Hand-over after the visit to the electronics plant

They glue plastic covers and housings by hand and want an enclosed glue dispensing machine for each line. They run and repair the machines themselves. Across all customers we expect to build 200 a year.

**The work**
- The first part is a plastic cover, 111.4 x 83.4 x 3.5 mm. It arrives a few tenths of a millimetre out of place, and nothing may clamp its rim.
- Later housings have upright walls 40 mm high. The bead runs along the foot of the wall on all four sides, with no resetting and at most 0.5 s for a corner.
- Reach is 400 x 400 mm, and 100 mm in height. Speed is 500 mm/s across and 300 mm/s vertically.
- Work and fixture weigh up to 10 kg. The head must take 5 kg of extra tooling.
- The needle returns to a point within 0.05 mm.
- Glue comes in 300 ml cartridges (body 50 x 215 mm, outlet M15 x 1.5), at up to 4 bar. Needles are Luer. No drips between beads.

**The place**
- Bay 950 mm wide and 1,100 mm deep, under a duct at 2.3 m. At most 300 kg.
- 220 V single phase, 1.5 kW; air at 6 bar.
- Two people move it to another line a few times a year.

**The people**
- The operator swaps a part every cycle and doesn't want to open anything to do it. No hand may reach a moving part (ISO 13855).
- Some sit on a high stool: knee room 500 wide, 200 deep and 600 high.
- The head must not sink when power fails.
- Their fitters must be able to change a worn drive on site, with frame and guideways left standing.

We build automation to order, in lots of 10 to 40. There are no press tools, moulds or casting patterns.

**Design reasoning**

**What moves, the glue or the part**

The needle has to cover 400 x 400 x 100 mm, and the operator wants the part at the front edge, away from the head. A travelling gantry could do both, but it would drag its own columns and beam along: about 19 kg, plus 16 kg of carriage, head and extra tooling. I fix the bridge and slide the table instead. The table with its fixture is about 3 kg, so with 10 kg of work 13 kg moves front to back. The same stroke brings the part out for loading.

X and Y get the same module, which halves the spares. An extruded body 646 mm long carries two 15 mm profile rails, four blocks and a 16 x 10 ball screw, coupled directly to a 400 W servo. A belt would be fast enough, but its stretch would come out of the 0.05 mm. At 500 mm/s the screw turns at 500 / 10 = 50 rev/s, the motor's 3,000 rpm. Thrust is 1.27 x 2π / 0.01 x 0.9 = 718 N rated and 2,149 N peak.

Stopping from full speed within 5 mm takes 0.5² / (2 x 0.005) = 25 m/s². With the 5 kg of extra tooling, X moves about 16.2 kg, so that is 405 N, before the screw and rotor. The limit sensors trip 1.5 mm past the travel and the buffers stand about 10 mm past it, so the stop fits between them.

The head hangs forward of the beam. If all 159 N hung at the needle, 170 mm ahead of the rails, the moment would be 27 N m. Over rails 92 mm apart that is 147 N on each of two blocks, little for blocks rated in kilonewtons.

The columns worry me more. They are 25 mm aluminium plate, 87 mm deep and 452 mm high under the beam. As a frame with stiff ends they would sway F L³ / (24 E I) = 405 x 452³ / (24 x 69,000 x 113,000) = 0.20 mm in that stop. A gusset 240 mm high on each leaves 212 mm free, and the same sum gives 0.02 mm. The real feet will yield more, so this needs a test.

Z uses a 12 x 10 screw and a 100 W servo, which gives 181 N rated. The slide, the head and the extra 5 kg weigh about 11.2 kg, or 110 N. A screw of this lead runs back under load, so the motor has a brake: 0.32 N m x 2π / 0.01 = 201 N.

**A needle that can stand against a wall**

A vertical needle won't reach the foot of a 40 mm wall. The nut that holds it starts 27.5 mm above the tip and is 13 mm across, so the bead would lie 6.5 mm off. I tilt the needle 15 degrees. The nut tapers to 9.8 mm at its lower end, whose rim then stands 27.5 sin 15° - 4.9 cos 15° = 2.4 mm clear of the vertical through the tip, and everything above it is further away until the hose, some 120 mm up.

A tilted needle serves one side only, so it needs a turning axis, and I put the tip on that axis. Turning then changes the lean and not the place. A quarter turn in 0.5 s, at no more than 360 degrees/s, needs 25 rad/s². Half a kilogram, all of it taken 65 mm out, asks 0.5 x 0.065² x 25 = 0.05 N m. The NEMA 17 stepper is rated at 0.3 N m. Arm and holder end 6 mm below the ring light and 3 mm below the head plate, so a full turn is free.

The glue hose would wind round an outside drive. I use a hollow-shaft motor and a spindle with a 7 mm bore: the 6 mm hose runs down the middle, and a rotary fitting at the needle lets it stay untwisted.

Against drips, the bought valve shuts by drawing its head back into a 5 mm seat. Over 1.5 mm that takes back up to π/4 x 5² x 1.5 = 29 mm³. I estimate that the hose swells by 7 mm³ under pressure.

The part lies in a nest with 0.3 mm of play on each side, held from below by vacuum, so its rim stays free. A camera on the head finds each part, and also checks where the needle's test dots fall at each quarter turn.

**An open front**

A sliding door would have to be opened every cycle, so I use a light curtain of 14 mm resolution. Curtain 10 ms, relay 10 ms and braking 20 ms make 2,000 mm/s x 0.04 s = 80 mm. The standard's least distance is 100 mm, and the table stays 105 mm behind the beams. The other three sides have six switched doors. The two outer buttons, pressed together, start the next cycle.

The curtain's window starts 127 mm above the deck and ends 51 mm under the rail, so a hand could slide in below it or above it. Two fixed aprons of 1.5 mm steel, screwed to the hood's profiles, close both gaps. The lower one's top edge is folded back under the beams, 1 mm below the window. The upper one reaches 10 mm past the window's other end, and the slit of 15 mm between it and the beams lets no hand through. Both are painted matt black, since a shiny surface so near could throw a beam round a finger. At so flat an angle even matt paint reflects a little, so the curtain has to be tested with a 14 mm rod along both aprons. The price is that the operator lifts each part over an edge some 67 mm above the cover in its nest.

**Making and building it**

At 200 a year in small lots, our own metal parts are cut, bent, sawn or machined. The cabinet is a welded frame of 40 mm steel tube with 1.5 mm skins, laser-cut, bent and powder coated. Welding pulls it out of true, so the axes don't rely on it: they stand on a 20 mm aluminium plate, shimmed on four pads. Columns, carriages and blocks are milled from 6061. The hood is 30 mm slotted profile, which a fitter can adjust or repair with a key; a welded hood would need its doors fitted by grinding. Servos, screws, rails, valve, camera and relays are bought.

Ten leads and two air tubes cross the beam in a chain of 48 mm radius. Those for the head then hang in a loop, clamped at both ends, that takes up the Z stroke. A small chain beside the table carries the vacuum tube.

The cabinet is welded, painted and wired first. The base comes in with the Y axis and the columns, then the deck, the table, the X beam, Z, the head and last the hood. Each screw is built on the bench with its nut, bearings and motor, and goes into its body as one unit. To change one, the fitter takes off the cover and the carriage with all that it bears. The deck is cut open far enough for the Y motor, and the right column is notched for the X motor.

**Check against the brief**

The model that follows lacks the deeper hood and the wider table that a part of 400 x 400 mm would need. Its release waits for the tests and measurements named below, above all three: how long the axes take to stop once the curtain trips, how far X and Y run on when the power fails, and whether the curtain sees a finger close to the aprons.

- Bay: met with the hood's doors shut; the side and rear doors open only when the machine is rolled out. 832 mm over the door knobs, 976 mm from drawer handle to air valve, 2,028 mm to the top of the signal tower.
- Mass: about 240 kg, to be weighed.
- Reach and speeds: met as strokes and motor speed, **missed for a single part that fills that reach**: the table is only 165 mm wide (a wider one has to stand 46 mm to the right, since the needle runs from 154 mm left of the middle to 246 mm right), and work more than about 270 mm deep meets the hood's rear doors before its front edge comes under the needle. A part 400 mm deep needs 130 mm more hood to bring its front edge under the needle, and 20 + 10 = 30 mm more because the table can run on to the end of its stroke and its buffers. Built out over the air valve, that makes 121 + 800 + 160 + 16 = 1,097 mm from drawer handle to rear door knobs. This leaves 3 mm in the bay and no gap behind the part, too little to promise. Flush with the table's front, such a part also has its last 20 mm outside the stroke, so I ask the plant how large its housings get before I work out the hood and the table for them.
- 10 kg and 5 kg: met on drive thrust, with 405 N against 2,149 N peak in a stop and 110 N against 181 N rated in height; stiffness under these loads is to be tested.
- Wall and corner time: met, with 2.4 mm to spare at the needle's nut along the walls, and the quarter turn just reaches 360 degrees/s. In a sharp inside corner the needle leans along the diagonal, and a nut 13 mm across down to its end would keep it about 1.4 mm off both walls. The tapered nut clears them: 27.5 x sin 15° x cos 45° = 5.0 mm against 4.8 mm at its end, and 36 x sin 15° x cos 45° = 6.6 mm against 6.4 mm where the taper stops. That leaves 0.6 mm of brass round the end of the thread, enough for a nut turned by hand.
- 0.05 mm: to be tested.
- Cartridge and Luer needles: they fit. In the bay a cartridge has to be changed through the front opening, which is to be tried. The glue regulator ends at 4 bar. Drip: to be tested with their glue.
- Finding the part, with its rim free: layout met; camera accuracy to be tested.
- Supply: motors 900 W, 24 V supply 156 W, computer 150 W and monitor 25 W make 1,231 W before losses. To be measured against 1.5 kW.
- Air: met. 6 bar feeds both regulators and the ejector.
- Hands: 105 mm against 100 mm at the front, with an apron in each gap of the curtain. The 40 ms leave out the drives' response to the quick stop, for which 105 mm leaves 12 ms, so the whole stopping time must be measured before I call this met. If it is over 52 ms, the curtain and its aprons must stand further forward, since a shorter table stroke would cost reach. That distance holds for work that doesn't overhang the table's front, so deeper work is pinned to overhang only at the rear. The time from opening a hood door to standstill is to be measured: the head comes within 40 mm of the side doors, which need locks if a hand can be quicker. The run-out on a power failure is to be tested. So is the curtain, with a 14 mm rod along both aprons.
- Head on power failure: the brake holds, 201 N against 110 N. How far the head sinks before it grips is to be tested. If it sinks at all, the Z drive must keep its torque until the brake has closed.
- Knee room: met. 560 mm wide, 255 mm deep and 695 mm high, or about 610 mm where the keyboard's leads hang.
- Moving: four 75 mm casters, rated 150 kg each, take over when the feet are raised. The push is to be tested.
- Drive change: met. Frame, bodies and rails stay in place; the carriage has to be set again.
- 200 a year: no piece needs a press tool, mould or pattern, but the axis body needs an extrusion die at the supplier.

X and Y have no holding brakes. If a hood door or the stop button simply cut their power, they could coast onto their buffers, within a hand's reach. So both call the quick stop first, which brakes in 20 ms, and the safety relay's delayed contacts cut the power 0.1 s after the call. For a power failure the drives have dynamic brakes. Their run-out has to be tested, and until then I reckon that X and Y may still reach the buffers. If they do, the drives need a backed-up supply to finish the quick stop.

I accept one weak spot. The needle has one turn in all, so a program must unwind it between beads.

design.py (build123d, millimetres) builds the pieces and their assembly, and ends with product, the parts list, where each made piece names the folder of its shop programs. Its other words: bodies: what moves as one, the first standing still; joins: how the copies of a body hold; joints: a tree, each at 0 in the pose drawn; stops: copies that meet at the end of a range; loops: pins that close a linkage; couples: gears, screws, belts and cables; cables: drawn only; order: each copy with the way it comes from, and how far; show: about six seconds of the product at work; yearly: how many are made in a year; spec: the ratings, loads, sizes and flows of such a product; drives: what moves each axis; tools: tool points with their payload; unit: two parts of one bought reducer or screw. Part 1 of 5:

FILE: design.py
"""Enclosed glue dispensing machine: a steel desk cabinet, a Y table, a bridge with X, Z and R axes, and a guarded hood."""

import math
from collections import defaultdict
from functools import cache
from types import SimpleNamespace

from build123d import *


def pm(half, about=0):
    """The two values that lie half to each side of about."""
    return (about - half, about + half)


def grid(first, second):
    return [(a, b) for a in first for b in second]


# ---------------------------------------------------------------- screws and holes
PITCH = {3: 0.5, 4: 0.7, 5: 0.8, 6: 1.0, 8: 1.25, 16: 2.0}
CLEAR = {3: 3.4, 4: 4.5, 5: 5.5, 6: 6.6, 8: 9.0}
SINK_D = {3: 6.5, 4: 8.0, 5: 9.5, 6: 11.0, 8: 14.0}
CAP_HEAD = {3: 5.5, 4: 7.0, 5: 8.5, 6: 10.0, 8: 13.0}  # ISO 4762
CAP_KEY = {3: 2.5, 4: 3.0, 5: 4.0, 6: 5.0, 8: 6.0}
BUTTON_HEAD = {3: 5.7, 4: 7.6, 5: 9.5, 8: 14.0}  # ISO 7380
SMALL_KEY = {3: 2.0, 4: 2.5, 5: 3.0, 8: 5.0}
FLUSH_HEAD = 2.24  # ISO 10642, times the thread
CLINCH = {3: (4.2, 6.3, 1.5), 4: (5.4, 7.9, 2)}  # self-clinching nuts: hole, body, height
LEAD_IN, DOWEL_FLOAT = 0.5, 2

# ---------------------------------------------------------------- cabinet
WIDTH = 800
DEPTH = 800
HALF, MID_Y = WIDTH / 2, DEPTH / 2
LEG_Z, DECK_Z, ROOF_Z = 105, 855, 1780
SHEET, HEAVY_SHEET, RELIEF = 1.5, 2, 0.5
BRUSHED = 0.3  # the edges of the bent skins are broken by so much
FRAME_TOP = DECK_Z - HEAVY_SHEET
SKIN_HEIGHT = FRAME_TOP - LEG_Z
SKIN_Z = (FRAME_TOP + LEG_Z) / 2
TUBE, TUBE_WALL, TUBE_R, VENT_D = 40, 2, 3, 4  # welded inner frame
INNER = HALF - SHEET
SPAN, TUBE_AT = 2 * (INNER - TUBE), INNER - TUBE / 2
FLAT = 8  # foot plates and top bars
POST_LENGTH = SKIN_HEIGHT - FLAT
LEG_WIDTH, CORNER_R, RECESS, LEG_RETURN = 120, 25, 150, 42
KNEE = HALF - LEG_WIDTH
FOOT_X, FOOT_Y, FOOT_D = HALF - LEG_WIDTH / 2, 54, 100
EARTH_STUDS, TOOTHED_WASHER = grid([-FOOT_X], (MID_Y, MID_Y - 70)), (5.3, 10, 0.6)  # on the left foot plate
STUD_FLANGE, LUG_T, DOOR_STUD, DECK_STUD, PANEL_STUD = 1, 1, (230, -180), (-200, 150), (335, 130)  # earth studs
RIB_L, RIB_H, DECK_RIBS = 720, 30, pm(92)  # under the deck and the console's top
CASTER_Y, CASTER_HOLES = FOOT_Y + 118, grid(pm(21), pm(27))  # the wheel swivels 4 clear of a raised foot
BASE_Z, BASE_T, PAD, PAD_T = 790, 20, 30, 12  # base plate on welded pads
BED_Z = BASE_Z - BASE_T - PAD_T - TUBE / 2
BED_Y = (280, 580)
PAD_POINTS = grid(pm(300), BED_Y)
FLOOR_HALF, FLOOR_Y = 300, (RECESS + TUBE, DEPTH - TUBE)
FLOOR_Z = LEG_Z + FLAT + HEAVY_SHEET
FAN, FAN_T, FAN_HOLES, FAN_SLOT = 120, 25, grid(pm(52.5), pm(52.5)), 5
BACK_Y = DEPTH - TUBE_R  # the rear skin stands on the flat of its door's header
END_BAR_W = 30
END_BAR_IN = DEPTH - BACK_Y + SHEET + END_BAR_W / 2
GLAND_AT, FILTER_AT, INLET_D = (-220, 725), (200, 790), 16.5  # mains and air inlets at the back
FILTER_HOLES = [(-14, 14), (14, 14)]
CONSOLE_Z, CONSOLE_OUT, SLOPE = 695, 105, 22
DOOR_GAPS, LATCH_PLAY = (2, 3), 0.5  # the door stands on its lower bush
DOOR_Z = (LEG_Z + TUBE + DOOR_GAPS[0], CONSOLE_Z - TUBE - DOOR_GAPS[1])
DOOR_W, DOOR_H, DOOR_T = 2 * KNEE - 6, DOOR_Z[1] - DOOR_Z[0], 20
DOOR_MID = sum(DOOR_Z) / 2
PIVOT_BLOCK, PIVOT_LENGTH, BUSH_D = 12, 16, 7  # hidden pivots
PIVOT_IN = SHEET + PIVOT_BLOCK / 2
PIVOT_X = DOOR_W / 2 - PIVOT_IN
STAY_SWING, STAY_W, STAY_BLOCK, STAY_PLAY = 110, 18, (20, 10), 0.3  # a slotted stay stops the rear door
STAY_PIN, STAY_ANCHOR = (PIVOT_X - 120, SHEET + STAY_BLOCK[0] / 2), (60, 28)  # on the door and under its header
STAY_Z, STAY_SHOULDER = CONSOLE_Z - TUBE - PIVOT_LENGTH, (8, 2.5)  # DIN 923 M6
LATCH_AT, LATCH_W, LATCH_H, LATCH_BODY = (-230, 25), 34, 125, (24, 100)
LATCH_HOLES, BARREL_Y = [(0, -56), (0, 56)], -38
STRIKE_W, STRIKE_H, CAM_LENGTH, CAM_W, CAM_SQUARE = 18, 60, 42, 18, 8
DRAWER_W, DRAWER_H, DRAWER_Z, DRAWER_LIP, DRAWER_GAP = 506, 42, 722, 10, 2
PULL_X, PULL_W, PULL_H, PULL_PITCH = 27, 96, 19, 80
TRAY_W, TRAY_L, TRAY_H, DRAWER_TRAVEL = 480, 262, 32, 180
TRAY_Z, TRAY_Y = DRAWER_Z - 18, SHEET - CONSOLE_OUT + TRAY_L / 2
KEYBOARD, KEYBOARD_AT, MOUSE, MOUSE_AT, TRAY_CABLE = (290, 110), (-60, -33), (58, 100), (160, -35), (-35, 98)  # side by side in the part that pulls out
BULKHEAD_Y, BULKHEAD_Z = (60, RECESS + TUBE - 5), 750  # shuts the electrics off from the console
DRAWER_WAYS, LOOM_WAYS = grid((15, 78), [709]), grid(range(175, 251, 25), [772])  # its grommets
SLIDE_L, SLIDE_H, SLIDE_T, SLIDE_Y = 250, 27, 10, 32  # ball slides
SLIDE_OUTER, SLIDE_INNER = pm(90), pm(50)
CHEEK_X = TRAY_W / 2 + SLIDE_T
ROCKER_X, ROCKER_Z, ROCKER_CUT = 324, 718, (27.6, 22)
ROCKER_BODY, BOOT_GROOVE, BOOT_STRETCH = [w / 2 - 0.1 for w in ROCKER_CUT], (-12, 2, 0.5), 0.2
NICHE_W, NICHE_H, NICHE_DEEP = 45, 43, 14
LEGEND_L, LEGEND_W, LEGEND_AT = 742, 86, -56
LEGEND_HOLES = grid((*pm(352), *pm(110)), pm(36))
BUTTON_PITCH, BUTTON_END, BUTTON_HOLE = 60.5, 330, 22.5
BUTTON_X = [-BUTTON_END, *(BUTTON_END - BUTTON_PITCH * k for k in range(6, -1, -1))]
PALE_BUTTON, STOP_BUTTON = 2, 6
CURTAIN_HOLES = grid(pm(338), [56])

# ---------------------------------------------------------------- hood: 30 series profile, slot 8
PROFILE, SLOT, LIP, SLOT_INSIDE, SLOT_DEEP, PROFILE_BORE, PROFILE_R = 30, 8.2, 2.2, 16.5, 9, 6.8, 2
CORNER_BORE, CORNER_AT, KEY_HOLE, END_THREAD = 4.2, 11.6, 7, 20
OPENING = WIDTH - 2 * PROFILE
HOOD_HEIGHT, MID_RAIL_Z, TOP_RAIL_Z = ROOF_Z - DECK_Z, 1380, ROOF_Z - PROFILE / 2
SILL_Z = DECK_Z + PROFILE
SILL_BORES = pm(PROFILE / 2, SILL_Z)
SILL_SCREWS = pm(250)
POST_AT = HALF - PROFILE / 2
PANEL_W, PANEL_H, PANEL_T, PANEL_BACK = OPENING - 2, TOP_RAIL_Z - MID_RAIL_Z - PROFILE, 26, 1
PANEL_Z, PANEL_SCREWS = (TOP_RAIL_Z + MID_RAIL_Z) / 2, pm(250)
MONITOR_W, MONITOR_H, BEZEL_T, SCREEN = 368, 302, 8, (338, 270)
MONITOR_BODY, VESA = (350, 284, 40), grid(pm(50), pm(50))  # VESA 100
AIR_X, GAUGE_Y, BLEED_Y, REGULATOR_Y = 290, 48, -20, -80
GUARD_W, GUARD_H, GUARD_GAP = 366, 444, 1.5
GUARD_Z = (DECK_Z + 2 * PROFILE + MID_RAIL_Z - PROFILE / 2) / 2
PANE_T, PANE_IN = 4, 7
HINGE_X = (POST_AT + GUARD_GAP + GUARD_W - PROFILE / 2) / 2
HINGE_REACH, HINGE_T, HINGE_L, HINGE_Z = POST_AT - HINGE_X, 5, 48, pm(150, GUARD_Z)
CLIP_Z = pm(165, GUARD_Z)
CATCH_X, CATCH_FOOT, KEEPER_T = 54, 4.5, 4
CURTAIN_Z, CURTAIN_L, CURTAIN_W, CURTAIN_CAP, CURTAIN_OFF = 1148, 334, 28, 12, 5
CURTAIN_SCREW = CURTAIN_L / 2 + CURTAIN_CAP + 22
LOWER_APRON, UPPER_APRON = (DECK_Z + 1, CURTAIN_Z - CURTAIN_L / 2), (CURTAIN_Z + CURTAIN_L / 2 - 11, MID_RAIL_Z + 12)  # fixed, below and above the curtain's window
APRON_FOLD = (335, 28, 12, 6)  # between the curtain's bars and under its beams: half length, depth, lip, radius
LOWER_APRON_HOLES, UPPER_APRON_HOLES = grid(pm(POST_AT), (SILL_Z, 960)), grid((-300, 0, 300), [MID_RAIL_Z])  # the nuts stay clear of the posts' key holes
LAMP_L, LAMP_T, LAMP_SCREWS = 680, 11, pm(330)
TOWER_AT, TOWER_D, TOWER_TIER, TOWER_TOP = (301, 600), 50, 48, 2028
DUCT_X, DUCT_Y, DUCT_TOP = (330, 370), (720, 770), 1700
DUCT_WINDOW, DUCT_SCREWS = (1285, 1460), (SILL_BORES[1], MID_RAIL_Z)
VACUUM_X = 305
GROMMET_D, GROMMETS = 16, [*CURTAIN_HOLES, (VACUUM_X, DUCT_Y[1] - 22)]

# ---------------------------------------------------------------- ball screw drives: x along the screw, z up from the seat
BIG = SimpleNamespace(  # X and Y: 16 x 10 screw, 7001 pair, 60 mm servo
    screw=16, journal=12, stub=10, stub_length=14, bearing=(12, 28, 8), height=31, width=64, foot=12, tower=(20, 48, 20),
    wall=(66, 9, 34), window=36, pilot=50, circle=70, bolt=5, feet=grid((28, 54), pm(25)), cap_holes=grid(pm(15), pm(15)),
    nut=(28, 43), flange=(48, 40, 10), nut_circle=38, block=(30, 48, 18, 22), hanger=4, hangers=grid(pm(9), pm(19.5)),
    coupling=(34, 34, 2), motor=(60, 90, 7), shaft=(14, 30), bumper=(10, 10), bumpers=grid(pm(19.5), [0]))
SMALL = SimpleNamespace(  # Z: 12 x 10 screw, 708 pair, 40 mm servo with brake
    screw=12, journal=8, stub=6, stub_length=11, bearing=(8, 22, 7), height=21, width=44, foot=8, tower=(17, 42, 15),
    wall=(54, 8, 30), window=22, pilot=30, circle=46, bolt=4, feet=grid((24, 45), pm(16.5)), cap_holes=grid(pm(11.5), pm(11.5)),
    nut=(24, 40), flange=(40, 30, 10), nut_circle=32, block=(27, 40, 17, 17), hanger=3, hangers=grid(pm(8), pm(16.5)),
    coupling=(20, 26, 1), motor=(40, 105, 5), shaft=(8, 25), bumper=(8, 6), bumpers=[(16.5, 0)])
LEAD, CAP_T, PRELOAD_GAP, LOCKNUT_T, PILOT_T = 10, 4, 0.2, 7, 3
NUT_FLOAT = 0.5  # a ball nut finds its screw's line in the block, and is tightened there with the carriage at the fixed bearings
COVER_SCREWS = pm(11)

# ---------------------------------------------------------------- X and Y modules: x along the travel, z up from the back of the body
TRAVEL, BODY_L, BODY_W = 400, 646, 124
BODY_H, CHANNEL_Z, SHOULDER = 46, 22, 2.5
MID_CELL, SIDE_CELL = (40, 8, 11), (16, 14, 47, 23)
SCREW_Z = CHANNEL_Z + BIG.height
END_HOLES, UNDER_HOLES = grid(pm(42), (8, 38)), grid((60, 300, 540), pm(47))
END_DOWELS, UNDER_DOWELS = grid(pm(31), [7]), grid((120, 480), [47])  # they set X level, and square to Y
EG15 = SimpleNamespace(rail=(15, 12.5, 540), first=30, pitch=60, bolt=4, sink=5.3, block=(56.8, 34, 24, 4.5), holes=grid(pm(13), pm(13)), deep=6)
RAIL_Y, RAIL_X, BLOCK_X = 46, 18, 29
TAIL_T, TAIL_TOP, TAIL_SCREWS, TAIL_BEARING = 12, 21, pm(25), (10, 26, 8)
TAIL_SEAT = TAIL_T - 2  # the screw's shoulder for the tail bearing
TAIL_BUMPERS = grid([0], pm(16.5, BIG.height))
TOWER_X, LEAD_OUT, LEAD_HOLE = 496, 600, 9
SENSOR, SENSOR_HOLES, SENSOR_SPOT = (30, 18, 10), grid([5], pm(4.5)), -8
SENSOR_REACH = 4.5  # a sensor switches this far before its target's edge comes to the middle of its face
SENSOR_Z, SENSOR_GROOVE = CHANNEL_Z - 1, SENSOR[1] + 2  # the sensors lie in a groove of the channel, under the tail bumper
LIMIT_PAST = 1.5  # a limit sensor trips this far past the travel; the buffers stand 10 past it on X and Y, which brake in 5
SENSOR_PAST = LIMIT_PAST + SENSOR_REACH
CARRIAGE_L, CARRIAGE_W, CARRIAGE_START = 120, 162, 87
CARRIAGE_Z, CARRIAGE_TOP, EAR_TOP, EAR = BODY_H + EG15.block[2], 84, 100, 11
NUT_X = -30  # middle of the nut block under the carriage
NUT_FACE = CARRIAGE_START + NUT_X - BIG.block[0] / 2
SENSOR_X = [x - SENSOR_SPOT for x in (NUT_FACE - BIG.flange[2] - SENSOR_PAST, NUT_FACE + TRAVEL + SENSOR_PAST)]  # they see the nut's steel flange, 2 mm off
EAR_Y = (CARRIAGE_W - EAR) / 2
EAR_HOLES, EAR_DOWELS = grid(pm(55), pm(EAR_Y)), [(-16, -EAR_Y), (16, EAR_Y)]
COVER_Z = SCREW_Z + BIG.wall[2]
X_POSE, Y_POSE = 180, 200
Y_FRONT, Y_COVER_W, Y_COVER_SCREWS = 95, 138, grid(pm(48), [COVER_Z - 6])  # the table stays 105 behind the light curtain (ISO 13855)
END_PLATE_T, END_WALL = 16, 6  # the carriage stays 37 from this wall, and 27 on its buffers (ISO 13854)
Y_OPEN = 670  # the deck is open this far, so that the drive lifts out with its motor
BEAM_Y, BEAM_Z, X_COVER_H, X_COVER_FLANGE = 716, 1304, 100, 24
X_COVER_SCREWS = grid([COVER_Z - 13], pm(40))
COLUMN_T, COLUMN_H = 25, BEAM_Z + X_COVER_H / 2 - BASE_Z
GUSSET_H, GUSSET_TOP, GUSSET_FOOT = 240, 13, 26
COLUMN_FEET, GUSSET_SCREWS = (14, COVER_Z - 14), grid((22, COVER_Z - 22), (45, 165))
LEDGE, LEDGE_PLAY = 3, 0.3  # the beam lies on a ledge of each column until it is pinned
COLUMN_IN = BODY_L / 2 - LEDGE
COLUMN_X, GUSSET_X, COLUMN_OUT = COLUMN_IN + COLUMN_T / 2, COLUMN_IN - GUSSET_FOOT / 2, COLUMN_IN + COLUMN_T
BASE_HALF, BASE_Y, BASE_NECK, BASE_WAIST = 350, (80, 745), 120, 235
BASE_WINDOWS = ((-84, Y_FRONT + 595), (0, Y_FRONT + LEAD_OUT))  # cable ways
X_CHAIN = SimpleNamespace(high=20, wide=40, radius=48, wall=2.5, pitch=25, lower=427, upper=166, screws=(10, 25), lying=310, carried=70)
Y_CHAIN = SimpleNamespace(high=14, wide=15, radius=22.5, wall=2.5, pitch=15, lower=150, upper=143, screws=(7, 22), lying=35, carried=35)
X_LOOP, X_CHAIN_Y, Y_LOOP, Y_CHAIN_X = -208, BEAM_Y - CHANNEL_Z, 339, 100
TABLE_W, TABLE_T, TABLE_Y, TABLE_GRID = 165, 10, (-62, 102), grid(range(-50, 51, 25), range(-50, 51, 25))
TABLE_DOWELS, FIXTURE_SCREWS = [(-62.5, -12.5), (62.5, 37.5)], grid(pm(50), pm(50))
CUP_AT, TARGET_AT, TARGET_HOLES = (66, 84), (-62, 84), [(-13, 0), (13, 0)]
FIXTURE, NEST, WORK_T, FINGER_NOTCH = (160, 120, 14), (112, 84, 3), 3.5, (60, 6)
NEST_LEAD_IN = 1.5
SUCTION_Y, SUCTION_Z, SUCTION_DEEP, SUCTION_FIELD = (10, 25), 5.5, 55, (pm(45), (-20, 32), 0.5)

# ---------------------------------------------------------------- Z module: x up, y to the left, z forward from the saddle's face
Z_TRAVEL, Z_POSE, SADDLE_Z, SADDLE_T, SADDLE_Y = 100, 84, 1207, 12, (-62, 84)
MGN12 = SimpleNamespace(rail=(12, 8, 195), first=10, pitch=25, bolt=3, sink=4.5, block=(34.7, 27, 13, 3), holes=grid(pm(7.5), pm(10)), deep=3.5)
Z_RAIL_Y, Z_RAIL_X, Z_BLOCK_X, Z_SEAT, Z_TOWER_X, Z_START = 36, 15, 25, -1, 217, 63
SADDLE_L = Z_TOWER_X + SMALL.wall[0] + SMALL.wall[1]
Z_DOWELS, Z_FOOT_T, Z_FOOT_SCREWS = [(34.5, -16.5), (34.5, 16.5)], 10, pm(12)
Z_CARRIAGE_L, Z_CARRIAGE_W, Z_WEB, Z_EAR, Z_EAR_TOP, Z_NUT_X = 86, 120, (38, 48), 9, 56, 26.5
Z_EAR_HOLES = grid((-30, 0, 37), pm((Z_CARRIAGE_W - Z_EAR) / 2))
Z_COVER_W, Z_COVER_Z = 98, SMALL.height + SMALL.wall[2]
FLAG_X, FLAG_L, FLAG_Z = 14, 24, 11
FLAG_HOLES = grid(pm(7, FLAG_X), [40])
Z_SENSORS = grid(pm((Z_TRAVEL + FLAG_L) / 2 + SENSOR_PAST, Z_START + Z_TRAVEL / 2 + FLAG_X - SENSOR_SPOT), [73])
BRACKET_X, BRACKET_DROP, BRACKET_HOLES = (-25, 112), 40, grid((-15, 45), [-28])  # carries the chain's moving end and a cable clamp
LOOP_X, LOOP_Z, LOOP_PITCH = 8, (1540, 1520), 5.5  # the leads loop from a clamp on that bracket to one on the head plate
CABLE_CLAMP, CABLE_CLAMP_HOLES = (90, 16, 14), grid(pm(39), [0])

# ---------------------------------------------------------------- head: x and z as on the machine, y from the face of the head plate
CARRIAGE_AT = CARRIAGE_START + X_POSE - BODY_L / 2
SADDLE_FACE = BEAM_Y - EAR_TOP - SADDLE_T
HEAD_T, HEAD_Z = 10, SADDLE_Z + Z_START + Z_POSE
HEAD_FACE = SADDLE_FACE - Z_EAR_TOP - HEAD_T
TOOL_OUT = 38  # cartridge, camera and spindle stand this far ahead of the plate
TOOL_Y = HEAD_FACE - TOOL_OUT
HEAD_X, HEAD_BOTTOM, HEAD_STEP, HEAD_TOP = (-152, 68), 1187, (-8, 1224), 1452
HEAD_MAST = (-40, LOOP_Z[1] + 12)
HEAD_SPARE, HEAD_SLOT = grid([-80], range(1286, 1407, 30)) + [(61, 1244)], ((61, 1277), 20, 5)
CARTRIDGE_X, RETAINER_D, RETAINER_Z, RETAINER_L = -121, 62, 1240, 212
CARTRIDGE_PROUD, CAP_SEAL, NOSE_SEAL, SQUEEZE = 8, (44, 61, 2), (6, 14.6, 1.25), 0.2  # the cartridge stands out to be gripped; flat seals
CAP_Z = RETAINER_L + CARTRIDGE_PROUD + CAP_SEAL[2] * (1 - SQUEEZE)
CLAMP_Z, CLAMP_T, CLAMP_X, CLAMP_SCREW, CLAMP_FEET, SLIT = 1376, 18, (-37, 44), 37, pm(24), 2
VALVE_Z, VALVE_X, VALVE_H, VALVE_L, NEEDLE_X, NEEDLE_LIFT = 1218, (-26, 32), 40, 66, 11, 1.5
VALVE_SCREWS, VALVE_CAP_HOLES = grid([-15], pm(12)), grid(pm(12, NEEDLE_X), pm(12))
CAMERA_X, CAMERA, CAMERA_Z, CAMERA_L, LENS_D, LENS_L = -40, 29, 1288, 44, 33, 66  # C-mount
CAMERA_BLOCK_Z, CAMERA_HOLES, CAMERA_THREAD = 1301, [(0, -8.5), *grid(pm(6), [13.5])], 4  # three M3 holes of a 29 mm camera
RING_Z, RING_D, RING_H, RING_HOLES, RING_PLATE_T, RING_FEET = 1190, 54, 20, grid(pm(22), [0]), 8, pm(16)
SOLENOID_AT, SOLENOID_HOLES = (-45, 1434), [(-18, 0), (4, 0)]
R_X, R_Z, R_W, R_FRONT, R_H = 26, 1224, 56, 26, 94
R_POCKET, R_BACK, R_SENSOR_Z = (20, 79), 26, 39
R_FEET, R_COVER_SCREWS = grid(pm(20), (10, 86)), grid([0], [12])
NEMA17, NEMA17_PILOT, NEMA17_HOLES = 42, 22, grid(pm(15.5), pm(15.5))
SPINDLE_D, SPINDLE_BORE, SPINDLE_END, SPINDLE_TOP = 16, 7, 1132, 1288
ARM_LIP, ARM_SET_Z, SPINDLE_FLAT = (13, 2), 36, (12, 7.2)  # the spindle stops on a lip in the arm, and a set screw on its flat clocks it
SPINDLE_SHANK, SPINDLE_SPAN = SPINDLE_D / 2 - 0.02, [z - R_Z + PRELOAD_GAP for z in (SPINDLE_END + ARM_LIP[1], SPINDLE_TOP)]
SPINDLE_FLAT_Z = SPINDLE_SPAN[0] - ARM_LIP[1] + ARM_SET_Z
SPINDLE_STEP = BIG.tower[0] + 2 + LOCKNUT_T + PRELOAD_GAP
ARM_H, ARM_X, ARM_HALF, TONGUE, ARM_SCREWS = 52, (-24, 11), 13, (62, 21, 29, 20), grid([-15], (10, 42))
TIP_Z, TILT = 996, 15
HOLDER_W, HOLDER_NOSE, HOLDER_S, HOLDER_Y = 42, 18, (48, 95, 161), (16, 21)  # measured up the needle's line from its tip
HOLDER_TOP, HOLDER_SPARE, HOLDER_SLOTS = grid(pm(14), [150]), grid(pm(13), (96, 108)), grid(pm(7), [85])
HOLDER_DOWELS, HOLDER_DOWEL_SLOT = [(-17, 143), (17, 157)], (4, 3)
BARREL_RING = SimpleNamespace(at=124, t=10, outer=30, bore=19, feet=pm(9), dowels=())  # takes a 10 ml barrel
NOSE_RING = SimpleNamespace(at=48, t=8, outer=20, bore=9, feet=[0], dowels=pm(6))
LUER_D, LUER_L, LUER_TAPER, LUER_AT = 3.95, 7.5, 0.06, 24  # ISO 80369-7 male cone
LUER_BORE, LUER_NECK, LUER_BODY, LUER_SHANK = 1.25, 3.5, 6.5, NOSE_RING.bore / 2 - 0.03  # radii
LUER_TOP, LUER_PORT, HUB_SEAT = NOSE_RING.at + NOSE_RING.t + 0.5, 6, 29  # M5 port for the hose fitting
NOSE_THREAD, NOSE_PITCH, NOSE_SPAN, NEEDLE_NUT = 10, 1, (33, 46), (27.5, 42)  # the nut draws the needle's hub onto the cone
NUT_TAPER = (4.9, 36)  # radius at the nut's lower end, and where the taper stops; it clears both walls of an inside corner

# ---------------------------------------------------------------- electrical plate
PLATE_HALF, PLATE_TOP, PLATE_FOOT = 270, BED_Z + 12, 28
PLATE_Y = BED_Y[1] - TUBE / 2 - HEAVY_SHEET
PLATE_SCREWS, PLATE_FEET = grid(pm(200), [BED_Z]), grid(pm(255), [PLATE_Y - 15])
RIVET_NUT = (5, 7, 12)  # thread, sleeve, length
SERVO_DRIVES, SERVO_HOLES = grid((-210, -150, -90), [540]), [(0, -86), (0, 86)]
STEP_DRIVE, STEP_HOLES = (-30, 540), [(0, -65), (0, 65)]
BOARD_AT, BOARD, BOARD_HOLES, STANDOFF = (130, 540), (170, 100, 1.6), grid((-80, 0, 80), pm(45)), 10
BOARD_INPUTS, BOARD_OUTPUTS = grid((*range(-67, -14, 13), *range(11, 38, 13)), [42]), grid((-44, -29, -14, 14, 33, 54), [-42])
BOARD_PANEL, BOARD_SUPPLY, BOARD_CARD = (59, 42), (-64, -40), (76, 0)
DIN_RAILS, DIN_L, DIN_SCREWS = grid([20], (300, 190)), 400, grid(pm(190), [0])
MAINS_FILTER, MAINS_FILTER_HOLES = (-215, 300), [(0, -42), (0, 42)]
DIN_UNITS = {  # rail, places along it, width, height, depth
    "Breaker": (0, [-145], 36, 85, 70), "Contactor": (0, [-100, -53], 45, 77, 86), "Power supply": (0, [0], 40, 125, 113), "Safety relay": (0, [52], 45, 99, 114),
    "Curtain relay": (0, [99], 45, 99, 114), "Brake relay": (0, [133], 18, 80, 66), "Light controller": (0, [170], 45, 90, 70),
    "Terminal strip": (1, [-100], 108, 50, 44), "Earth terminals": (1, [0], 72, 50, 44), "Control terminals": (1, [130], 108, 50, 44)}
PC_AT, PC, PC_HOLES = (0, 665), (330, 170, 200), grid(pm(175), pm(60))


# ================================================================ features
WAYS = {"+x": (1, 0, 0), "-x": (-1, 0, 0), "+y": (0, 1, 0), "-y": (0, -1, 0), "+z": (0, 0, 1), "-z": (0, 0, -1)}
UNDER, OVER = (Align.CENTER, Align.CENTER, Align.MAX), (Align.CENTER, Align.CENTER, Align.MIN)
CUT, CENTRE = Mode.SUBTRACT, [(0, 0)]


def spots(way, level, points=CENTRE):
    """Places on the face that looks along way; points give the other two coordinates."""
    k = "xyz".index(way[1])
    return [Plane((*p[:k], level, *p[k:]), x_dir=(1, 0, 0) if k else (0, 1, 0), z_dir=WAYS[way]).location for p in points]


def spot(way, level, point=(0, 0)):
    return spots(way, level, [point])[0]


def moved(points, *origins):
    return [(a + u, b + v) for u, v in origins for a, b in points]


def square_on(circle):
    """Four holes on a bolt circle, at 45 degrees."""
    return grid(pm(circle / 8**0.5), pm(circle / 8**0.5))


def outline(points):
    """A sketch through corners (a, b), or (a, b, radius) where they are rounded."""
    if sum(p[0] * q[1] - q[0] * p[1] for p, q in zip(points, [*points[1:], points[0]])) < 0:
        points = points[::-1]
    with BuildSketch() as sketch:
        Polygon(*[p[:2] for p in points], align=None)
        for a, b, radius in (p for p in points if len(p) > 2):
            fillet(sketch.vertices().sort_by_distance((a, b, 0))[0], radius)
    return sketch.sketch


def rounded(a, b, radius):
    return outline([(a[0], b[0], radius), (a[1], b[0], radius), (a[1], b[1], radius), (a[0], b[1], radius)])


def bent(points, t):
    """The section of a bent sheet that lies to the left of points; a corner's third value is its outer radius."""
    ways = [(Vector(q[:2]) - Vector(p[:2])).normalized() for p, q in zip(points, points[1:])]
    right, left = [], []
    for p, before, after in zip(points, [ways[0], *ways], [*ways, ways[-1]]):
        both = before + after
        across = Vector(p[:2]) + Vector(-both.Y, both.X) * (t / (1 + before.dot(after)))
        outer, turn = p[2] if len(p) > 2 else 2 * t, before.cross(after).Z
        radii = [(), ()] if abs(turn) < 1e-9 else [(outer,), (outer - t,)][:: 1 if turn > 0 else -1]
        right.append((*p[:2], *radii[0]))
        left.append((across.X, across.Y, *radii[1]))
    return outline(right + left[::-1])


def along(axis, section, span, mode=Mode.ADD):
    """Extrudes a sketch along an axis, between the two values of span."""
    plane = {"x": Plane.YZ.offset(span[0]), "y": Plane.XZ.offset(-span[0]), "z": Plane.XY.offset(span[0])}[axis]
    extrude(plane * section, span[1] - span[0], dir=WAYS["+" + axis], mode=mode)


def turned(profile, mode=Mode.ADD):
    """Revolves corners (radius, z) about z."""
    revolve(Plane.XZ * outline(profile), Axis.Z, mode=mode)


def block(x, y, z, mode=Mode.ADD):
    with Locations((sum(x) / 2, sum(y) / 2, sum(z) / 2)):
        Box(abs(x[1] - x[0]), abs(y[1] - y[0]), abs(z[1] - z[0]), mode=mode)


def boss(places, d, height):
    with Locations(*places):
        Cylinder(d / 2, height, align=OVER)


def drill(places, d, depth):
    with Locations(*places):
        Cylinder(d / 2, depth, align=UNDER, mode=CUT)


def bore(places, d, depth, lead=LEAD_IN):
    """A seat or dowel hole with its lead-in."""
    drill(places, d, depth)
    with Locations(*places):
        Cone(d / 2, d / 2 + lead, lead, align=UNDER, mode=CUT)


def dowel_seats(level, points, d, depth):
    """A reamed hole for the first dowel and, along the axis that lies nearest to their line, a slot for the second."""
    first, second = points
    bore(spots("+z", level, [first]), d, depth)
    with BuildSketch() as slot:
        with Locations(second):
            SlotOverall(d + DOWEL_FLOAT, d, rotation=90 * (abs(second[1] - first[1]) > abs(second[0] - first[0])))
    along("z", slot.sketch, (level - depth, level), CUT)


def tap(places, size, depth):
    """A blind thread, drilled three pitches deeper."""
    drill(places, size, depth)
    drill(places, size - PITCH[size], depth + 3 * PITCH[size])


def clinch_holes(places, size, t):
    drill(places, CLINCH[size][0], t)


def counterbore(places, size, sunk, through):
    drill(places, CLEAR[size], through)
    drill(places, SINK_D[size], sunk)


def countersink(places, size, through):
    rim = FLUSH_HEAD * size / 2
    drill(places, CLEAR[size], through)
    with Locations(*places):
        Cone(size / 2, rim, rim - size / 2, align=UNDER, mode=CUT)


def hexagon(flats, span, mode=Mode.ADD):
    with BuildSketch() as sketch:
        RegularPolygon(flats / 2, 6, major_radius=False)
    along("z", sketch.sketch, span, mode)


def pan(w, h, deep, t=SHEET, short=0):
    """A sheet with its outer face on z = 0 and four flanges folded down; short ends two of them early at +x."""
    corner = 2 * t + RELIEF
    along("y", bent([(w / 2, -deep), (w / 2, 0), (-w / 2, 0), (-w / 2, -deep)], t), pm(h / 2 - corner))
    along("x", bent([(h / 2, -deep), (h / 2, 0), (-h / 2, 0), (-h / 2, -deep)], t), (corner - w / 2, w / 2 - max(corner, short)))


def break_edges(part, size, t=SHEET):
    """Breaks the edges where a sheet's two faces meet its narrow cut faces."""
    narrow = lambda face: 2 * face.area < t * sum(edge.length for edge in face.edges())
    cut = [edge for face in part.faces().filter_by(narrow) for edge in face.edges()]
    if size:
        chamfer([edge for edge in cut if cut.count(edge) == 1], size)


def tube(length):
    """Square steel tube along x."""
    along("x", rounded(pm(TUBE / 2), pm(TUBE / 2), TUBE_R), pm(length / 2))
    along("x", rounded(pm(TUBE / 2 - TUBE_WALL), pm(TUBE / 2 - TUBE_WALL), TUBE_R - TUBE_WALL), pm(length / 2), CUT)


@cache
def profile_section(cells=1):
    """Slotted profile 30 x 30, or 30 x 60 with two cells."""
    half, floor = PROFILE / 2, PROFILE / 2 - SLOT_DEEP
    side = [(SLOT / 2, half), (SLOT / 2, half - LIP), (SLOT_INSIDE / 2, half - LIP), (SLOT_INSIDE / 2, floor + 4), (SLOT_INSIDE / 2 - 4, floor)]
    slot = outline(side + [(-a, b) for a, b in side[::-1]])
    quarter = [(SLOT_INSIDE / 2 - 4, half - floor), (SLOT_INSIDE / 2, half - floor - 4), (half - LIP, half - floor - 4)]
    quarter += [(a, -b) for a, b in quarter[::-1]]
    hollow, end = outline(quarter + [(-a, -b) for a, b in quarter]), half * (cells - 1)
    with BuildSketch() as sketch:
        RectangleRounded(PROFILE, PROFILE * cells, PROFILE_R)
        for y, turn in sorted({(end, 0), (-end, 180), *grid(pm(end), pm(90))}):
            add(Pos(0, y) * Rot(0, 0, turn) * slot, mode=CUT)
        with Locations(*{(0, y) for y in pm(end)}):
            Circle(PROFILE_BORE / 2, mode=CUT)
        with Locations(*grid(pm(CORNER_AT), pm(CORNER_AT + end))):
            Circle(CORNER_BORE / 2, mode=CUT)
        if cells == 2:
            add(hollow, mode=CUT)
    return sketch.sketch


def tapped_rail(length, cells=1):
    """Profile along x, with M8 threads in its bores at both ends."""
    along("x", profile_section(cells), pm(length / 2))
    bores = sorted({(0, z) for z in pm(PROFILE / 2 * (cells - 1))})
    drill(spots("+x", length / 2, bores) + spots("-x", -length / 2, bores), 8, END_THREAD)


# ================================================================ cabinet
FOOT_PLATE_HOLES = moved(CASTER_HOLES, *grid([0], pm(MID_Y - CASTER_Y)))


@cache
def make_foot_plate():
    half = LEG_WIDTH / 2 - SHEET
    with BuildPart() as part:
        along("z", outline([(-half, -INNER, CORNER_R - SHEET), (half, -INNER, 2), (half, INNER, 2), (-half, INNER, 2)]), pm(FLAT / 2))
        drill(spots("+z", FLAT / 2, grid([0], pm(MID_Y - FOOT_Y))), 17, FLAT)
        drill(spots("+z", FLAT / 2, FOOT_PLATE_HOLES), 6, FLAT)
    return part.part


@cache
def make_frame_post():
    with BuildPart() as part:
        tube(POST_LENGTH)
        drill(spots("+z", TUBE / 2), VENT_D, TUBE_WALL)
    return part.part


@cache
def make_frame_tube():
    with BuildPart() as part:
        tube(SPAN)
        drill(spots("-y", -TUBE / 2, [(x, 0) for x, _ in PLATE_SCREWS]), RIVET_NUT[1], TUBE_WALL)
    return part.part


@cache
def make_door_rail():
    """Sill or header of a cabinet door, with the seat of its pivot bush."""
    with BuildPart() as part:
        tube(2 * KNEE)
        drill(spots("+z", TUBE / 2, [(PIVOT_X, PIVOT_IN - TUBE / 2)]), BUSH_D, TUBE)
    return part.part


def deck_bar(length, width, inset):
    """A flat under the deck's edge, tapped for the hood's sill; its middle lies inset from the wall."""
    with BuildPart() as part:
        block(pm(length / 2), pm(width / 2), (-FLAT, 0))
        drill(spots("+z", 0, grid(SILL_SCREWS, [PROFILE / 2 - inset])), 6, FLAT)
    return part.part


@cache
def make_top_bar():
    return deck_bar(SPAN, TUBE, HALF - TUBE_AT)


@cache
def make_end_bar():
    return deck_bar(2 * KNEE, END_BAR_W, END_BAR_IN)


@cache
def make_bed_pad():
    with BuildPart() as part:
        block(pm(PAD / 2), pm(PAD / 2), (-PAD_T, 0))
        drill(spots("+z", 0), 8, PAD_T)
    return part.part


@cache
def make_rib():
    with BuildPart() as part:
        block(pm(RIB_L / 2), (-RIB_H, 0), pm(HEAVY_SHEET / 2))
    return part.part


@cache
def make_leg(edge=BRUSHED):
    with BuildPart() as part:
        along("z", bent([(-LEG_WIDTH, RECESS + TUBE), (-LEG_WIDTH, 0, CORNER_R), (0, 0), (0, LEG_RETURN)], SHEET), pm(SKIN_HEIGHT / 2))
        break_edges(part, edge)
    return part.part


@cache
def make_side_skin(edge=BRUSHED):
    with BuildPart() as part:
        along("z", bent([(0, LEG_RETURN), (0, DEPTH), (-LEG_WIDTH, DEPTH), (-LEG_WIDTH, DEPTH - TUBE)], SHEET), pm(SKIN_HEIGHT / 2))
        with BuildSketch(Plane.YZ):  # fan grille
            for z in range(-50, 51, 2 * FAN_SLOT):
                with Locations((MID_Y, z)):
                    SlotOverall(2 * round(math.sqrt((FAN / 2 - 3) ** 2 - z * z)), FAN_SLOT)
        extrude(amount=-SHEET, mode=CUT)
        break_edges(part, edge)
        drill(spots("+x", 0, moved(FAN_HOLES, (MID_Y, 0))), CLEAR[4], SHEET)
    return part.part


@cache
def make_rear_skin():
    with BuildPart() as part:
        block(pm(KNEE), (-SHEET, 0), (0, FRAME_TOP - CONSOLE_Z))
        drill(spots("+y", 0, moved([GLAND_AT, FILTER_AT], (0, -CONSOLE_Z))), INLET_D, SHEET)
        drill(spots("+y", 0, moved(moved(FILTER_HOLES, FILTER_AT), (0, -CONSOLE_Z))), CLEAR[4], SHEET)
    return part.part


FLOOR_NUTS = PLATE_FEET + moved(PC_HOLES, PC_AT)


@cache
def make_floor():
    with BuildPart() as part:
        block(pm(FLOOR_HALF), FLOOR_Y, (-HEAVY_SHEET, 0))
        clinch_holes(spots("+z", 0, FLOOR_NUTS), 4, HEAVY_SHEET)
    return part.part


@cache
def make_cabinet_door():
    with BuildPart() as part:
        pan(DOOR_W, DOOR_H, DOOR_T, short=SHEET + PIVOT_BLOCK + 1)
        along("z", rounded(pm(LATCH_BODY[0] / 2 + 0.5, LATCH_AT[0]), pm(LATCH_BODY[1] / 2 + 0.5, LATCH_AT[1]), 1), (-SHEET, 0), CUT)
        drill(spots("+z", 0, moved(LATCH_HOLES, LATCH_AT)), CLEAR[3], SHEET)
    return part.part


@cache
def make_pivot_block():
    with BuildPart() as part:
        along("z", rounded(pm(PIVOT_BLOCK / 2), pm(PIVOT_BLOCK / 2), 2), (0, PIVOT_LENGTH))
        drill(spots("+z", PIVOT_LENGTH), 6, PIVOT_LENGTH)
    return part.part


@cache
def make_stay_block():
    side, length = STAY_BLOCK
    with BuildPart() as part:
        along("z", rounded(pm(side / 2), pm(side / 2), 2), (0, length))
        drill(spots("+z", length), 6, length)
    return part.part


def stay_line(swing):
    """From the stay's pin on the door to its anchor, with the door so far open."""
    pivot = Vector(PIVOT_X, PIVOT_IN)
    return Vector(STAY_ANCHOR) - pivot - (Vector(STAY_PIN) - pivot).rotate(Axis.Z, swing)


@cache
def make_door_stay():
    d, near, far = STAY_SHOULDER[0] + STAY_PLAY, stay_line(0).length - 4, stay_line(STAY_SWING).length - STAY_PLAY / 2
    with BuildPart() as part:
        with BuildSketch():
            SlotCenterPoint((far / 2, 0), (far, 0), STAY_W)
            SlotCenterPoint(((near + far) / 2, 0), (far, 0), d, mode=CUT)
            Circle(d / 2, mode=CUT)
        extrude(amount=HEAVY_SHEET)
    return part.part


@cache
def make_bulkhead():
    """Steps from the front door's header up to the deck, ahead of the base plate."""
    (front, back), top = BULKHEAD_Y, FRAME_TOP - 1
    with BuildPart() as part:
        along("x", bent([(back, CONSOLE_Z + SHEET), (back, BULKHEAD_Z), (front, BULKHEAD_Z), (front, top)], SHEET), pm(KNEE))
        drill(spots("+y", back, DRAWER_WAYS) + spots("+y", front, LOOM_WAYS), GROMMET_D, SHEET)
        for x in DECK_RIBS:
            block(pm(HEAVY_SHEET, x), (front - SHEET, front), (top - RIB_H, top), CUT)
    return part.part


@cache
def make_strike():
    with BuildPart() as part:
        along("z", outline([(0, -STRIKE_H / 2), (STRIKE_W, -STRIKE_H / 2, 4), (STRIKE_W, STRIKE_H / 2, 4), (0, STRIKE_H / 2)]), (-HEAVY_SHEET, 0))
    return part.part


@cache
def make_latch_cam():
    with BuildPart() as part:
        along("z", rounded((-CAM_LENGTH, CAM_W / 2), pm(CAM_W / 2), 6), (-HEAVY_SHEET, 0))
        block(pm(CAM_SQUARE / 2 + 0.15), pm(CAM_SQUARE / 2 + 0.15), (-HEAVY_SHEET, 0), CUT)
    return part.part


def band_top(y):
    """Height of the console's band under its sloped top."""
    return DECK_Z - CONSOLE_Z - SHEET / math.cos(math.radians(SLOPE)) + y * math.tan(math.radians(SLOPE))


@cache
def make_console_band(edge=BRUSHED):
    corner_y, over = CORNER_R - CONSOLE_OUT, DECK_Z - CONSOLE_Z + 10
    with BuildPart() as part:
        along("z", bent([(-HALF, 0), (-HALF, -CONSOLE_OUT, CORNER_R), (HALF, -CONSOLE_OUT, CORNER_R), (HALF, 0)], SHEET), (0, over - 5))
        along("x", outline([(corner_y, band_top(corner_y)), (0, band_top(0)), (0, over), (corner_y, over)]), pm(HALF), CUT)
        block(pm(HALF - CORNER_R), (-CONSOLE_OUT, corner_y), (band_top(-CONSOLE_OUT), over), CUT)
        for side in pm(1):  # round each corner the edge climbs with the slope
            cuts = []
            for turn in map(math.radians, range(0, 91, 15)):
                low = band_top(corner_y - CORNER_R * math.cos(turn))
                corners = [(CORNER_R - 4, low), (CORNER_R + 2, low), (CORNER_R + 2, over), (CORNER_R - 4, over)]
                cuts.append(Face(Wire.make_polygon([(side * (HALF - CORNER_R + r * math.sin(turn)), corner_y - r * math.cos(turn), z) for r, z in corners])))
            loft(cuts, mode=CUT)
        front = (-CONSOLE_OUT, SHEET - CONSOLE_OUT)
        block(pm(DRAWER_W / 2 + DRAWER_GAP), front, pm(DRAWER_H / 2 + DRAWER_GAP, DRAWER_Z - CONSOLE_Z), CUT)
        block(pm(NICHE_W / 2, ROCKER_X), front, (0, NICHE_H), CUT)
        break_edges(part, edge)
    return part.part


CONSOLE_NUTS = moved(LEGEND_HOLES, (0, LEGEND_AT))


@cache
def make_console_top():
    front = -CONSOLE_OUT / math.cos(math.radians(SLOPE))
    with BuildPart() as part:
        along("z", outline([(-HALF, -0.7), (-HALF, front, CORNER_R + 1), (HALF, front, CORNER_R + 1), (HALF, -0.7)]), (-SHEET, 0))
        along("z", rounded(pm(BUTTON_END + 20), pm(22, LEGEND_AT), 5), (-SHEET, 0), CUT)
        clinch_holes(spots("+z", 0, CONSOLE_NUTS), 3, SHEET)
    return part.part


@cache
def make_console_bottom():  # open under the drawer
    front, back, open_x = SHEET - CONSOLE_OUT, RECESS + TUBE, TRAY_W / 2 - 10
    side = [(INNER, front, CORNER_R - SHEET), (INNER, 0), (KNEE, 0, CORNER_R), (KNEE, back), (open_x, back), (open_x, front + 16, 8)]
    with BuildPart() as part:
        along("z", outline(side + [(-p[0], *p[1:]) for p in side[::-1]]), (0, SHEET))
        block(pm(NICHE_W / 2 + SHEET, ROCKER_X), (front, front + NICHE_DEEP), (0, SHEET), CUT)
    return part.part


@cache
def make_switch_niche():
    """Three flanges and a back, which the rocker snaps into."""
    half, top = NICHE_W / 2 + SHEET, NICHE_H + SHEET
    corner = 2 * SHEET + RELIEF
    with BuildPart() as part:
        along("z", bent([(half, 0), (half, NICHE_DEEP), (-half, NICHE_DEEP), (-half, 0)], SHEET), (0, top - corner))
        along("x", bent([(NICHE_DEEP, 0), (NICHE_DEEP, top), (0, top)], SHEET), pm(half - corner))
        block(pm(ROCKER_CUT[0] / 2), (0, NICHE_DEEP), pm(ROCKER_CUT[1] / 2, ROCKER_Z - CONSOLE_Z), CUT)
    return part.part


@cache
def make_legend_plate():
    with BuildPart() as part:
        along("z", rounded(pm(LEGEND_L / 2), pm(LEGEND_W / 2), 8), (0, HEAVY_SHEET))
        drill(spots("+z", HEAVY_SHEET, grid(BUTTON_X, [0])), BUTTON_HOLE, HEAVY_SHEET)
        drill(spots("+z", HEAVY_SHEET, LEGEND_HOLES), CLEAR[3], HEAVY_SHEET)
    return part.part


CHEEK_NUTS = grid(SLIDE_OUTER, [DRAWER_Z - CONSOLE_Z - SHEET])


@cache
def make_drawer_cheek():
    with BuildPart() as part:
        along("y", bent([(0, 44), (0, 0), (22, 0)], HEAVY_SHEET), pm(SLIDE_L / 2))
        clinch_holes(spots("-x", 0, CHEEK_NUTS), 4, HEAVY_SHEET)
    return part.part


@cache
def make_drawer_tray():
    holes_z = TRAY_Z - DRAWER_Z
    with BuildPart() as part:
        pan(TRAY_W, TRAY_L, TRAY_H)
        drill(spots("+x", TRAY_W / 2, [(TRAY_Y - SLIDE_Y - y, holes_z) for y in SLIDE_INNER]), CLEAR[4], TRAY_W)
        drill(spots("+y", TRAY_L / 2, grid(pm(PULL_PITCH / 2, PULL_X), [holes_z])), CLEAR[4], SHEET)
        drill(spots("+z", 0, [(TRAY_CABLE[0], -TRAY_CABLE[1])]), GROMMET_D, SHEET)
    return part.part


@cache
def make_drawer_front():
    with BuildPart() as part:
        pan(DRAWER_W, DRAWER_H, DRAWER_LIP)
        drill(spots("+z", 0, grid(pm(PULL_PITCH / 2, PULL_X), [0])), CLEAR[4], SHEET)
    return part.part


DECK_NUTS = [(Y_CHAIN_X, Y_LOOP + Y_CHAIN.lower - s) for s in Y_CHAIN.screws]
DECK_HOLES = grid(pm(POST_AT), [MID_Y + y for y in SILL_SCREWS]) + grid(SILL_SCREWS, [MID_Y + POST_AT])


@cache
def make_deck():
    through = (-HEAVY_SHEET, 0)
    with BuildPart() as part:
        along("z", rounded(pm(HALF), (0, DEPTH), 2), through)
        along("z", rounded(pm(BODY_W / 2 + 4), (Y_FRONT - END_PLATE_T - 1, Y_FRONT + Y_OPEN), 1), through, CUT)
        for side in pm(1):
            along("z", rounded(sorted((side * (COLUMN_IN - GUSSET_FOOT - 1), side * (COLUMN_OUT + 1))), (BEAM_Y - COVER_Z - 1, BEAM_Y + 1), 1), through, CUT)
        along("z", rounded((DUCT_X[0], TUBE_AT - TUBE / 2), (DUCT_Y[0] + 1.5, MID_Y + TUBE_AT - TUBE / 2), 2), through, CUT)
        drill(spots("+z", 0, GROMMETS), GROMMET_D, HEAVY_SHEET)
        drill(spots("+z", 0, DECK_HOLES), CLEAR[6] + 0.9, HEAVY_SHEET)
        clinch_holes(spots("+z", 0, DECK_NUTS), 3, HEAVY_SHEET)
    return part.part


PLATE_NUTS = moved(SERVO_HOLES, *SERVO_DRIVES) + moved(STEP_HOLES, STEP_DRIVE) + moved(MAINS_FILTER_HOLES, MAINS_FILTER) + moved(DIN_SCREWS, *DIN_RAILS)


@cache
def make_electrical_plate():
    with BuildPart() as part:
        along("x", bent([(HEAVY_SHEET - PLATE_FOOT, 0), (HEAVY_SHEET, 0), (HEAVY_SHEET, PLATE_TOP - FLOOR_Z)], HEAVY_SHEET), pm(PLATE_HALF))
        for points, d in ((PLATE_NUTS, CLINCH[4][0]), (moved(BOARD_HOLES, BOARD_AT), CLINCH[3][0]), (PLATE_SCREWS, CLEAR[5] + 1)):
            drill(spots("-y", 0, moved(points, (0, -FLOOR_Z))), d, HEAVY_SHEET)
        drill(spots("+z", HEAVY_SHEET, moved(PLATE_FEET, (0, -PLATE_Y))), CLEAR[4] + 0.5, HEAVY_SHEET)
    return part.part


@cache
def make_interface_board():
    with BuildPart() as part:
        block(pm(BOARD[0] / 2), pm(BOARD[1] / 2), (0, BOARD[2]))
        drill(spots("+z", BOARD[2], BOARD_HOLES), 3.2, BOARD[2])
    return part.part

# ================================================================ hood
@cache
def make_hood_post():
    heights = [(0, z - DECK_Z) for z in (*SILL_BORES, MID_RAIL_Z, TOP_RAIL_Z)]
    with BuildPart() as part:
        along("z", profile_section(), (0, HOOD_HEIGHT))
        drill(spots("+x", PROFILE / 2, heights) + spots("+y", PROFILE / 2, heights), KEY_HOLE, PROFILE)  # for the key
        drill(spots("+z", HOOD_HEIGHT), 8, 10)
    return part.part


@cache
def make_hood_rail():
    with BuildPart() as part:
        tapped_rail(OPENING)
    return part.part


@cache
def make_hood_sill():
    with BuildPart() as part:
        tapped_rail(OPENING, 2)
        counterbore(spots("+z", PROFILE, grid(SILL_SCREWS, [0])), 6, SLOT_DEEP, 2 * PROFILE)
    return part.part


@cache
def make_guard_stile():
    with BuildPart() as part:
        along("z", profile_section(), pm(GUARD_H / 2))
        drill(spots("+x", PROFILE / 2, grid([0], pm((GUARD_H - PROFILE) / 2))), KEY_HOLE, PROFILE)  # for the key
    return part.part


@cache
def make_guard_rail():
    with BuildPart() as part:
        tapped_rail(GUARD_W - 2 * PROFILE)
    return part.part


@cache
def make_guard_pane():
    with BuildPart() as part:
        along("z", rounded(pm(GUARD_W / 2 - PROFILE + PANE_IN), pm(GUARD_H / 2 - PROFILE + PANE_IN), 3), (-PANE_T, 0))
    return part.part


def hood_panel():
    pan(PANEL_W, PANEL_H, PANEL_T)
    drill(spots("+y", PANEL_H / 2, grid(PANEL_SCREWS, [PANEL_BACK - PROFILE / 2])), CLEAR[5] + 0.5, PANEL_H)


@cache
def make_upper_panel():
    with BuildPart() as part:
        hood_panel()
    return part.part


@cache
def make_monitor_panel():
    with BuildPart() as part:
        hood_panel()
        along("z", rounded(pm(MONITOR_BODY[0] / 2 + 1), pm(MONITOR_BODY[1] / 2 + 1), 2), (-SHEET, 0), CUT)
        for y, d in ((GAUGE_Y, 40.5), (BLEED_Y, 10.5), (REGULATOR_Y, 30.5)):
            drill(spots("+z", 0, grid(pm(AIR_X), [y])), d, SHEET)
    return part.part


@cache
def make_monitor_bracket():
    wall, foot, back = MONITOR_BODY[0] / 2 + 6, MONITOR_BODY[0] / 2 + 32, -MONITOR_BODY[2]
    with BuildPart() as part:
        along("y", bent([(foot, -SHEET), (wall, -SHEET), (wall, back), (-wall, back), (-wall, -SHEET), (-foot, -SHEET)], SHEET), pm(65))
        drill(spots("+z", back, VESA), CLEAR[4] + 0.5, SHEET)
    return part.part


@cache
def make_lower_apron():
    """Stands before the front posts; its top edge is folded back under the light curtain's beams."""
    (low, top), (half, back, lip, radius) = LOWER_APRON, APRON_FOLD
    with BuildPart() as part:
        along("x", bent([(back, top - lip), (back, top), (-SHEET, top, radius), (-SHEET, low)], SHEET), pm(half))
        block(pm(HALF - 2), (-SHEET, 0), (low, top - radius - RELIEF))
        drill(spots("-y", -SHEET, LOWER_APRON_HOLES), CLEAR[5] + 0.5, SHEET)
    return part.part


@cache
def make_upper_apron():
    """Hangs from the front rail, ahead of the work light."""
    with BuildPart() as part:
        block(pm(OPENING / 2 + 5), (-SHEET, 0), UPPER_APRON)
        drill(spots("-y", -SHEET, UPPER_APRON_HOLES), CLEAR[5] + 0.5, SHEET)
    return part.part


ROOF_HOLES = grid(pm(POST_AT), pm(POST_AT))


@cache
def make_roof():
    with BuildPart() as part:
        along("z", rounded(pm(HALF), pm(MID_Y), PROFILE_R), (0, SHEET))
        drill(spots("+z", SHEET, ROOF_HOLES), CLEAR[8] + 0.5, SHEET)
        drill(spots("+z", SHEET, moved([TOWER_AT], (0, -MID_Y))), INLET_D, SHEET)
    return part.part


# ================================================================ base and bridge
BASE_COLUMNS = grid((*pm(COLUMN_X), *pm(GUSSET_X)), [BEAM_Y - y for y in COLUMN_FEET])
BASE_DOWELS = grid(pm(COLUMN_X), [BEAM_Y - COVER_Z / 2])
BASE_MODULE = [(y, Y_FRONT + x) for x, y in UNDER_HOLES]


@cache
def make_base_plate():
    side = [(BASE_NECK, BASE_Y[0], 10), (BASE_NECK, BASE_WAIST, 30), (BASE_HALF, BASE_WAIST, 10), (BASE_HALF, BEAM_Y + 4, 4), (BASE_NECK, BEAM_Y + 4, 14), (BASE_NECK, BASE_Y[1], 10)]
    with BuildPart() as part:
        along("z", outline(side + [(-p[0], *p[1:]) for p in side[::-1]]), (-BASE_T, 0))
        counterbore(spots("+z", 0, PAD_POINTS), 8, 10, BASE_T)
        drill(spots("+z", 0, BASE_COLUMNS), CLEAR[8], BASE_T)
        drill(spots("+z", 0, BASE_MODULE), CLEAR[6], BASE_T)
        bore(spots("+z", 0, BASE_DOWELS), 6, BASE_T)
        dowel_seats(0, [(-y, Y_FRONT + x) for x, y in UNDER_DOWELS], 6, BASE_T)
        drill(spots("+z", 0, BASE_WINDOWS), 24, BASE_T)
    return part.part


def column(side):
    """One column; its y runs back from the beam's rear face, and side is 1 on the right."""
    outer, face, beam = "+x" if side > 0 else "-x", side * COLUMN_T / 2, BEAM_Z - BASE_Z
    with BuildPart() as part:
        block(pm(COLUMN_T / 2), (-COVER_Z, 0), (0, COLUMN_H))
        block((-face, side * LEDGE - face), (-COVER_Z, 0), (beam - BODY_W / 2 - LEDGE_PLAY, COLUMN_H), CUT)
        bore(spots(outer, face, [(-z, beam + y) for y, z in END_DOWELS]), 6, COLUMN_T)
        counterbore(spots(outer, face, [(-z, beam + y) for y, z in END_HOLES] + [(-y, z) for y, z in GUSSET_SCREWS]), 6, 9, COLUMN_T)
        tap(spots(outer, face, [(-y, beam + z) for y, z in X_COVER_SCREWS]), 4, 8)
        tap(spots("-z", 0, [(0, -y) for y in COLUMN_FEET]), 8, 18)
        bore(spots("-z", 0, [(0, -COVER_Z / 2)]), 6, 12)
        if side > 0:  # the X motor is drawn out through this notch
            room = BIG.motor[0] / 2 + 1
            along("x", rounded((-2 * COVER_Z, room - SCREW_Z), pm(room, beam), 9), pm(COLUMN_T / 2), CUT)
    return part.part


@cache
def make_left_column():
    return column(-1)


@cache
def make_right_column():
    return column(1)


@cache
def make_gusset():
    with BuildPart() as part:
        along("y", outline([(0, 0), (0, GUSSET_H), (-GUSSET_TOP, GUSSET_H), (-GUSSET_FOOT, 0)]), pm(COVER_Z / 2))
        tap(spots("+x", 0, moved(GUSSET_SCREWS, (-COVER_Z / 2, 0))), 6, 11)
        tap(spots("-z", 0, [(-GUSSET_FOOT / 2, y - COVER_Z / 2) for y in COLUMN_FEET]), 8, 18)
    return part.part


def rail_holes(guide):
    return [guide.first + k * guide.pitch for k in range(round((guide.rail[2] - 2 * guide.first) / guide.pitch) + 1)]
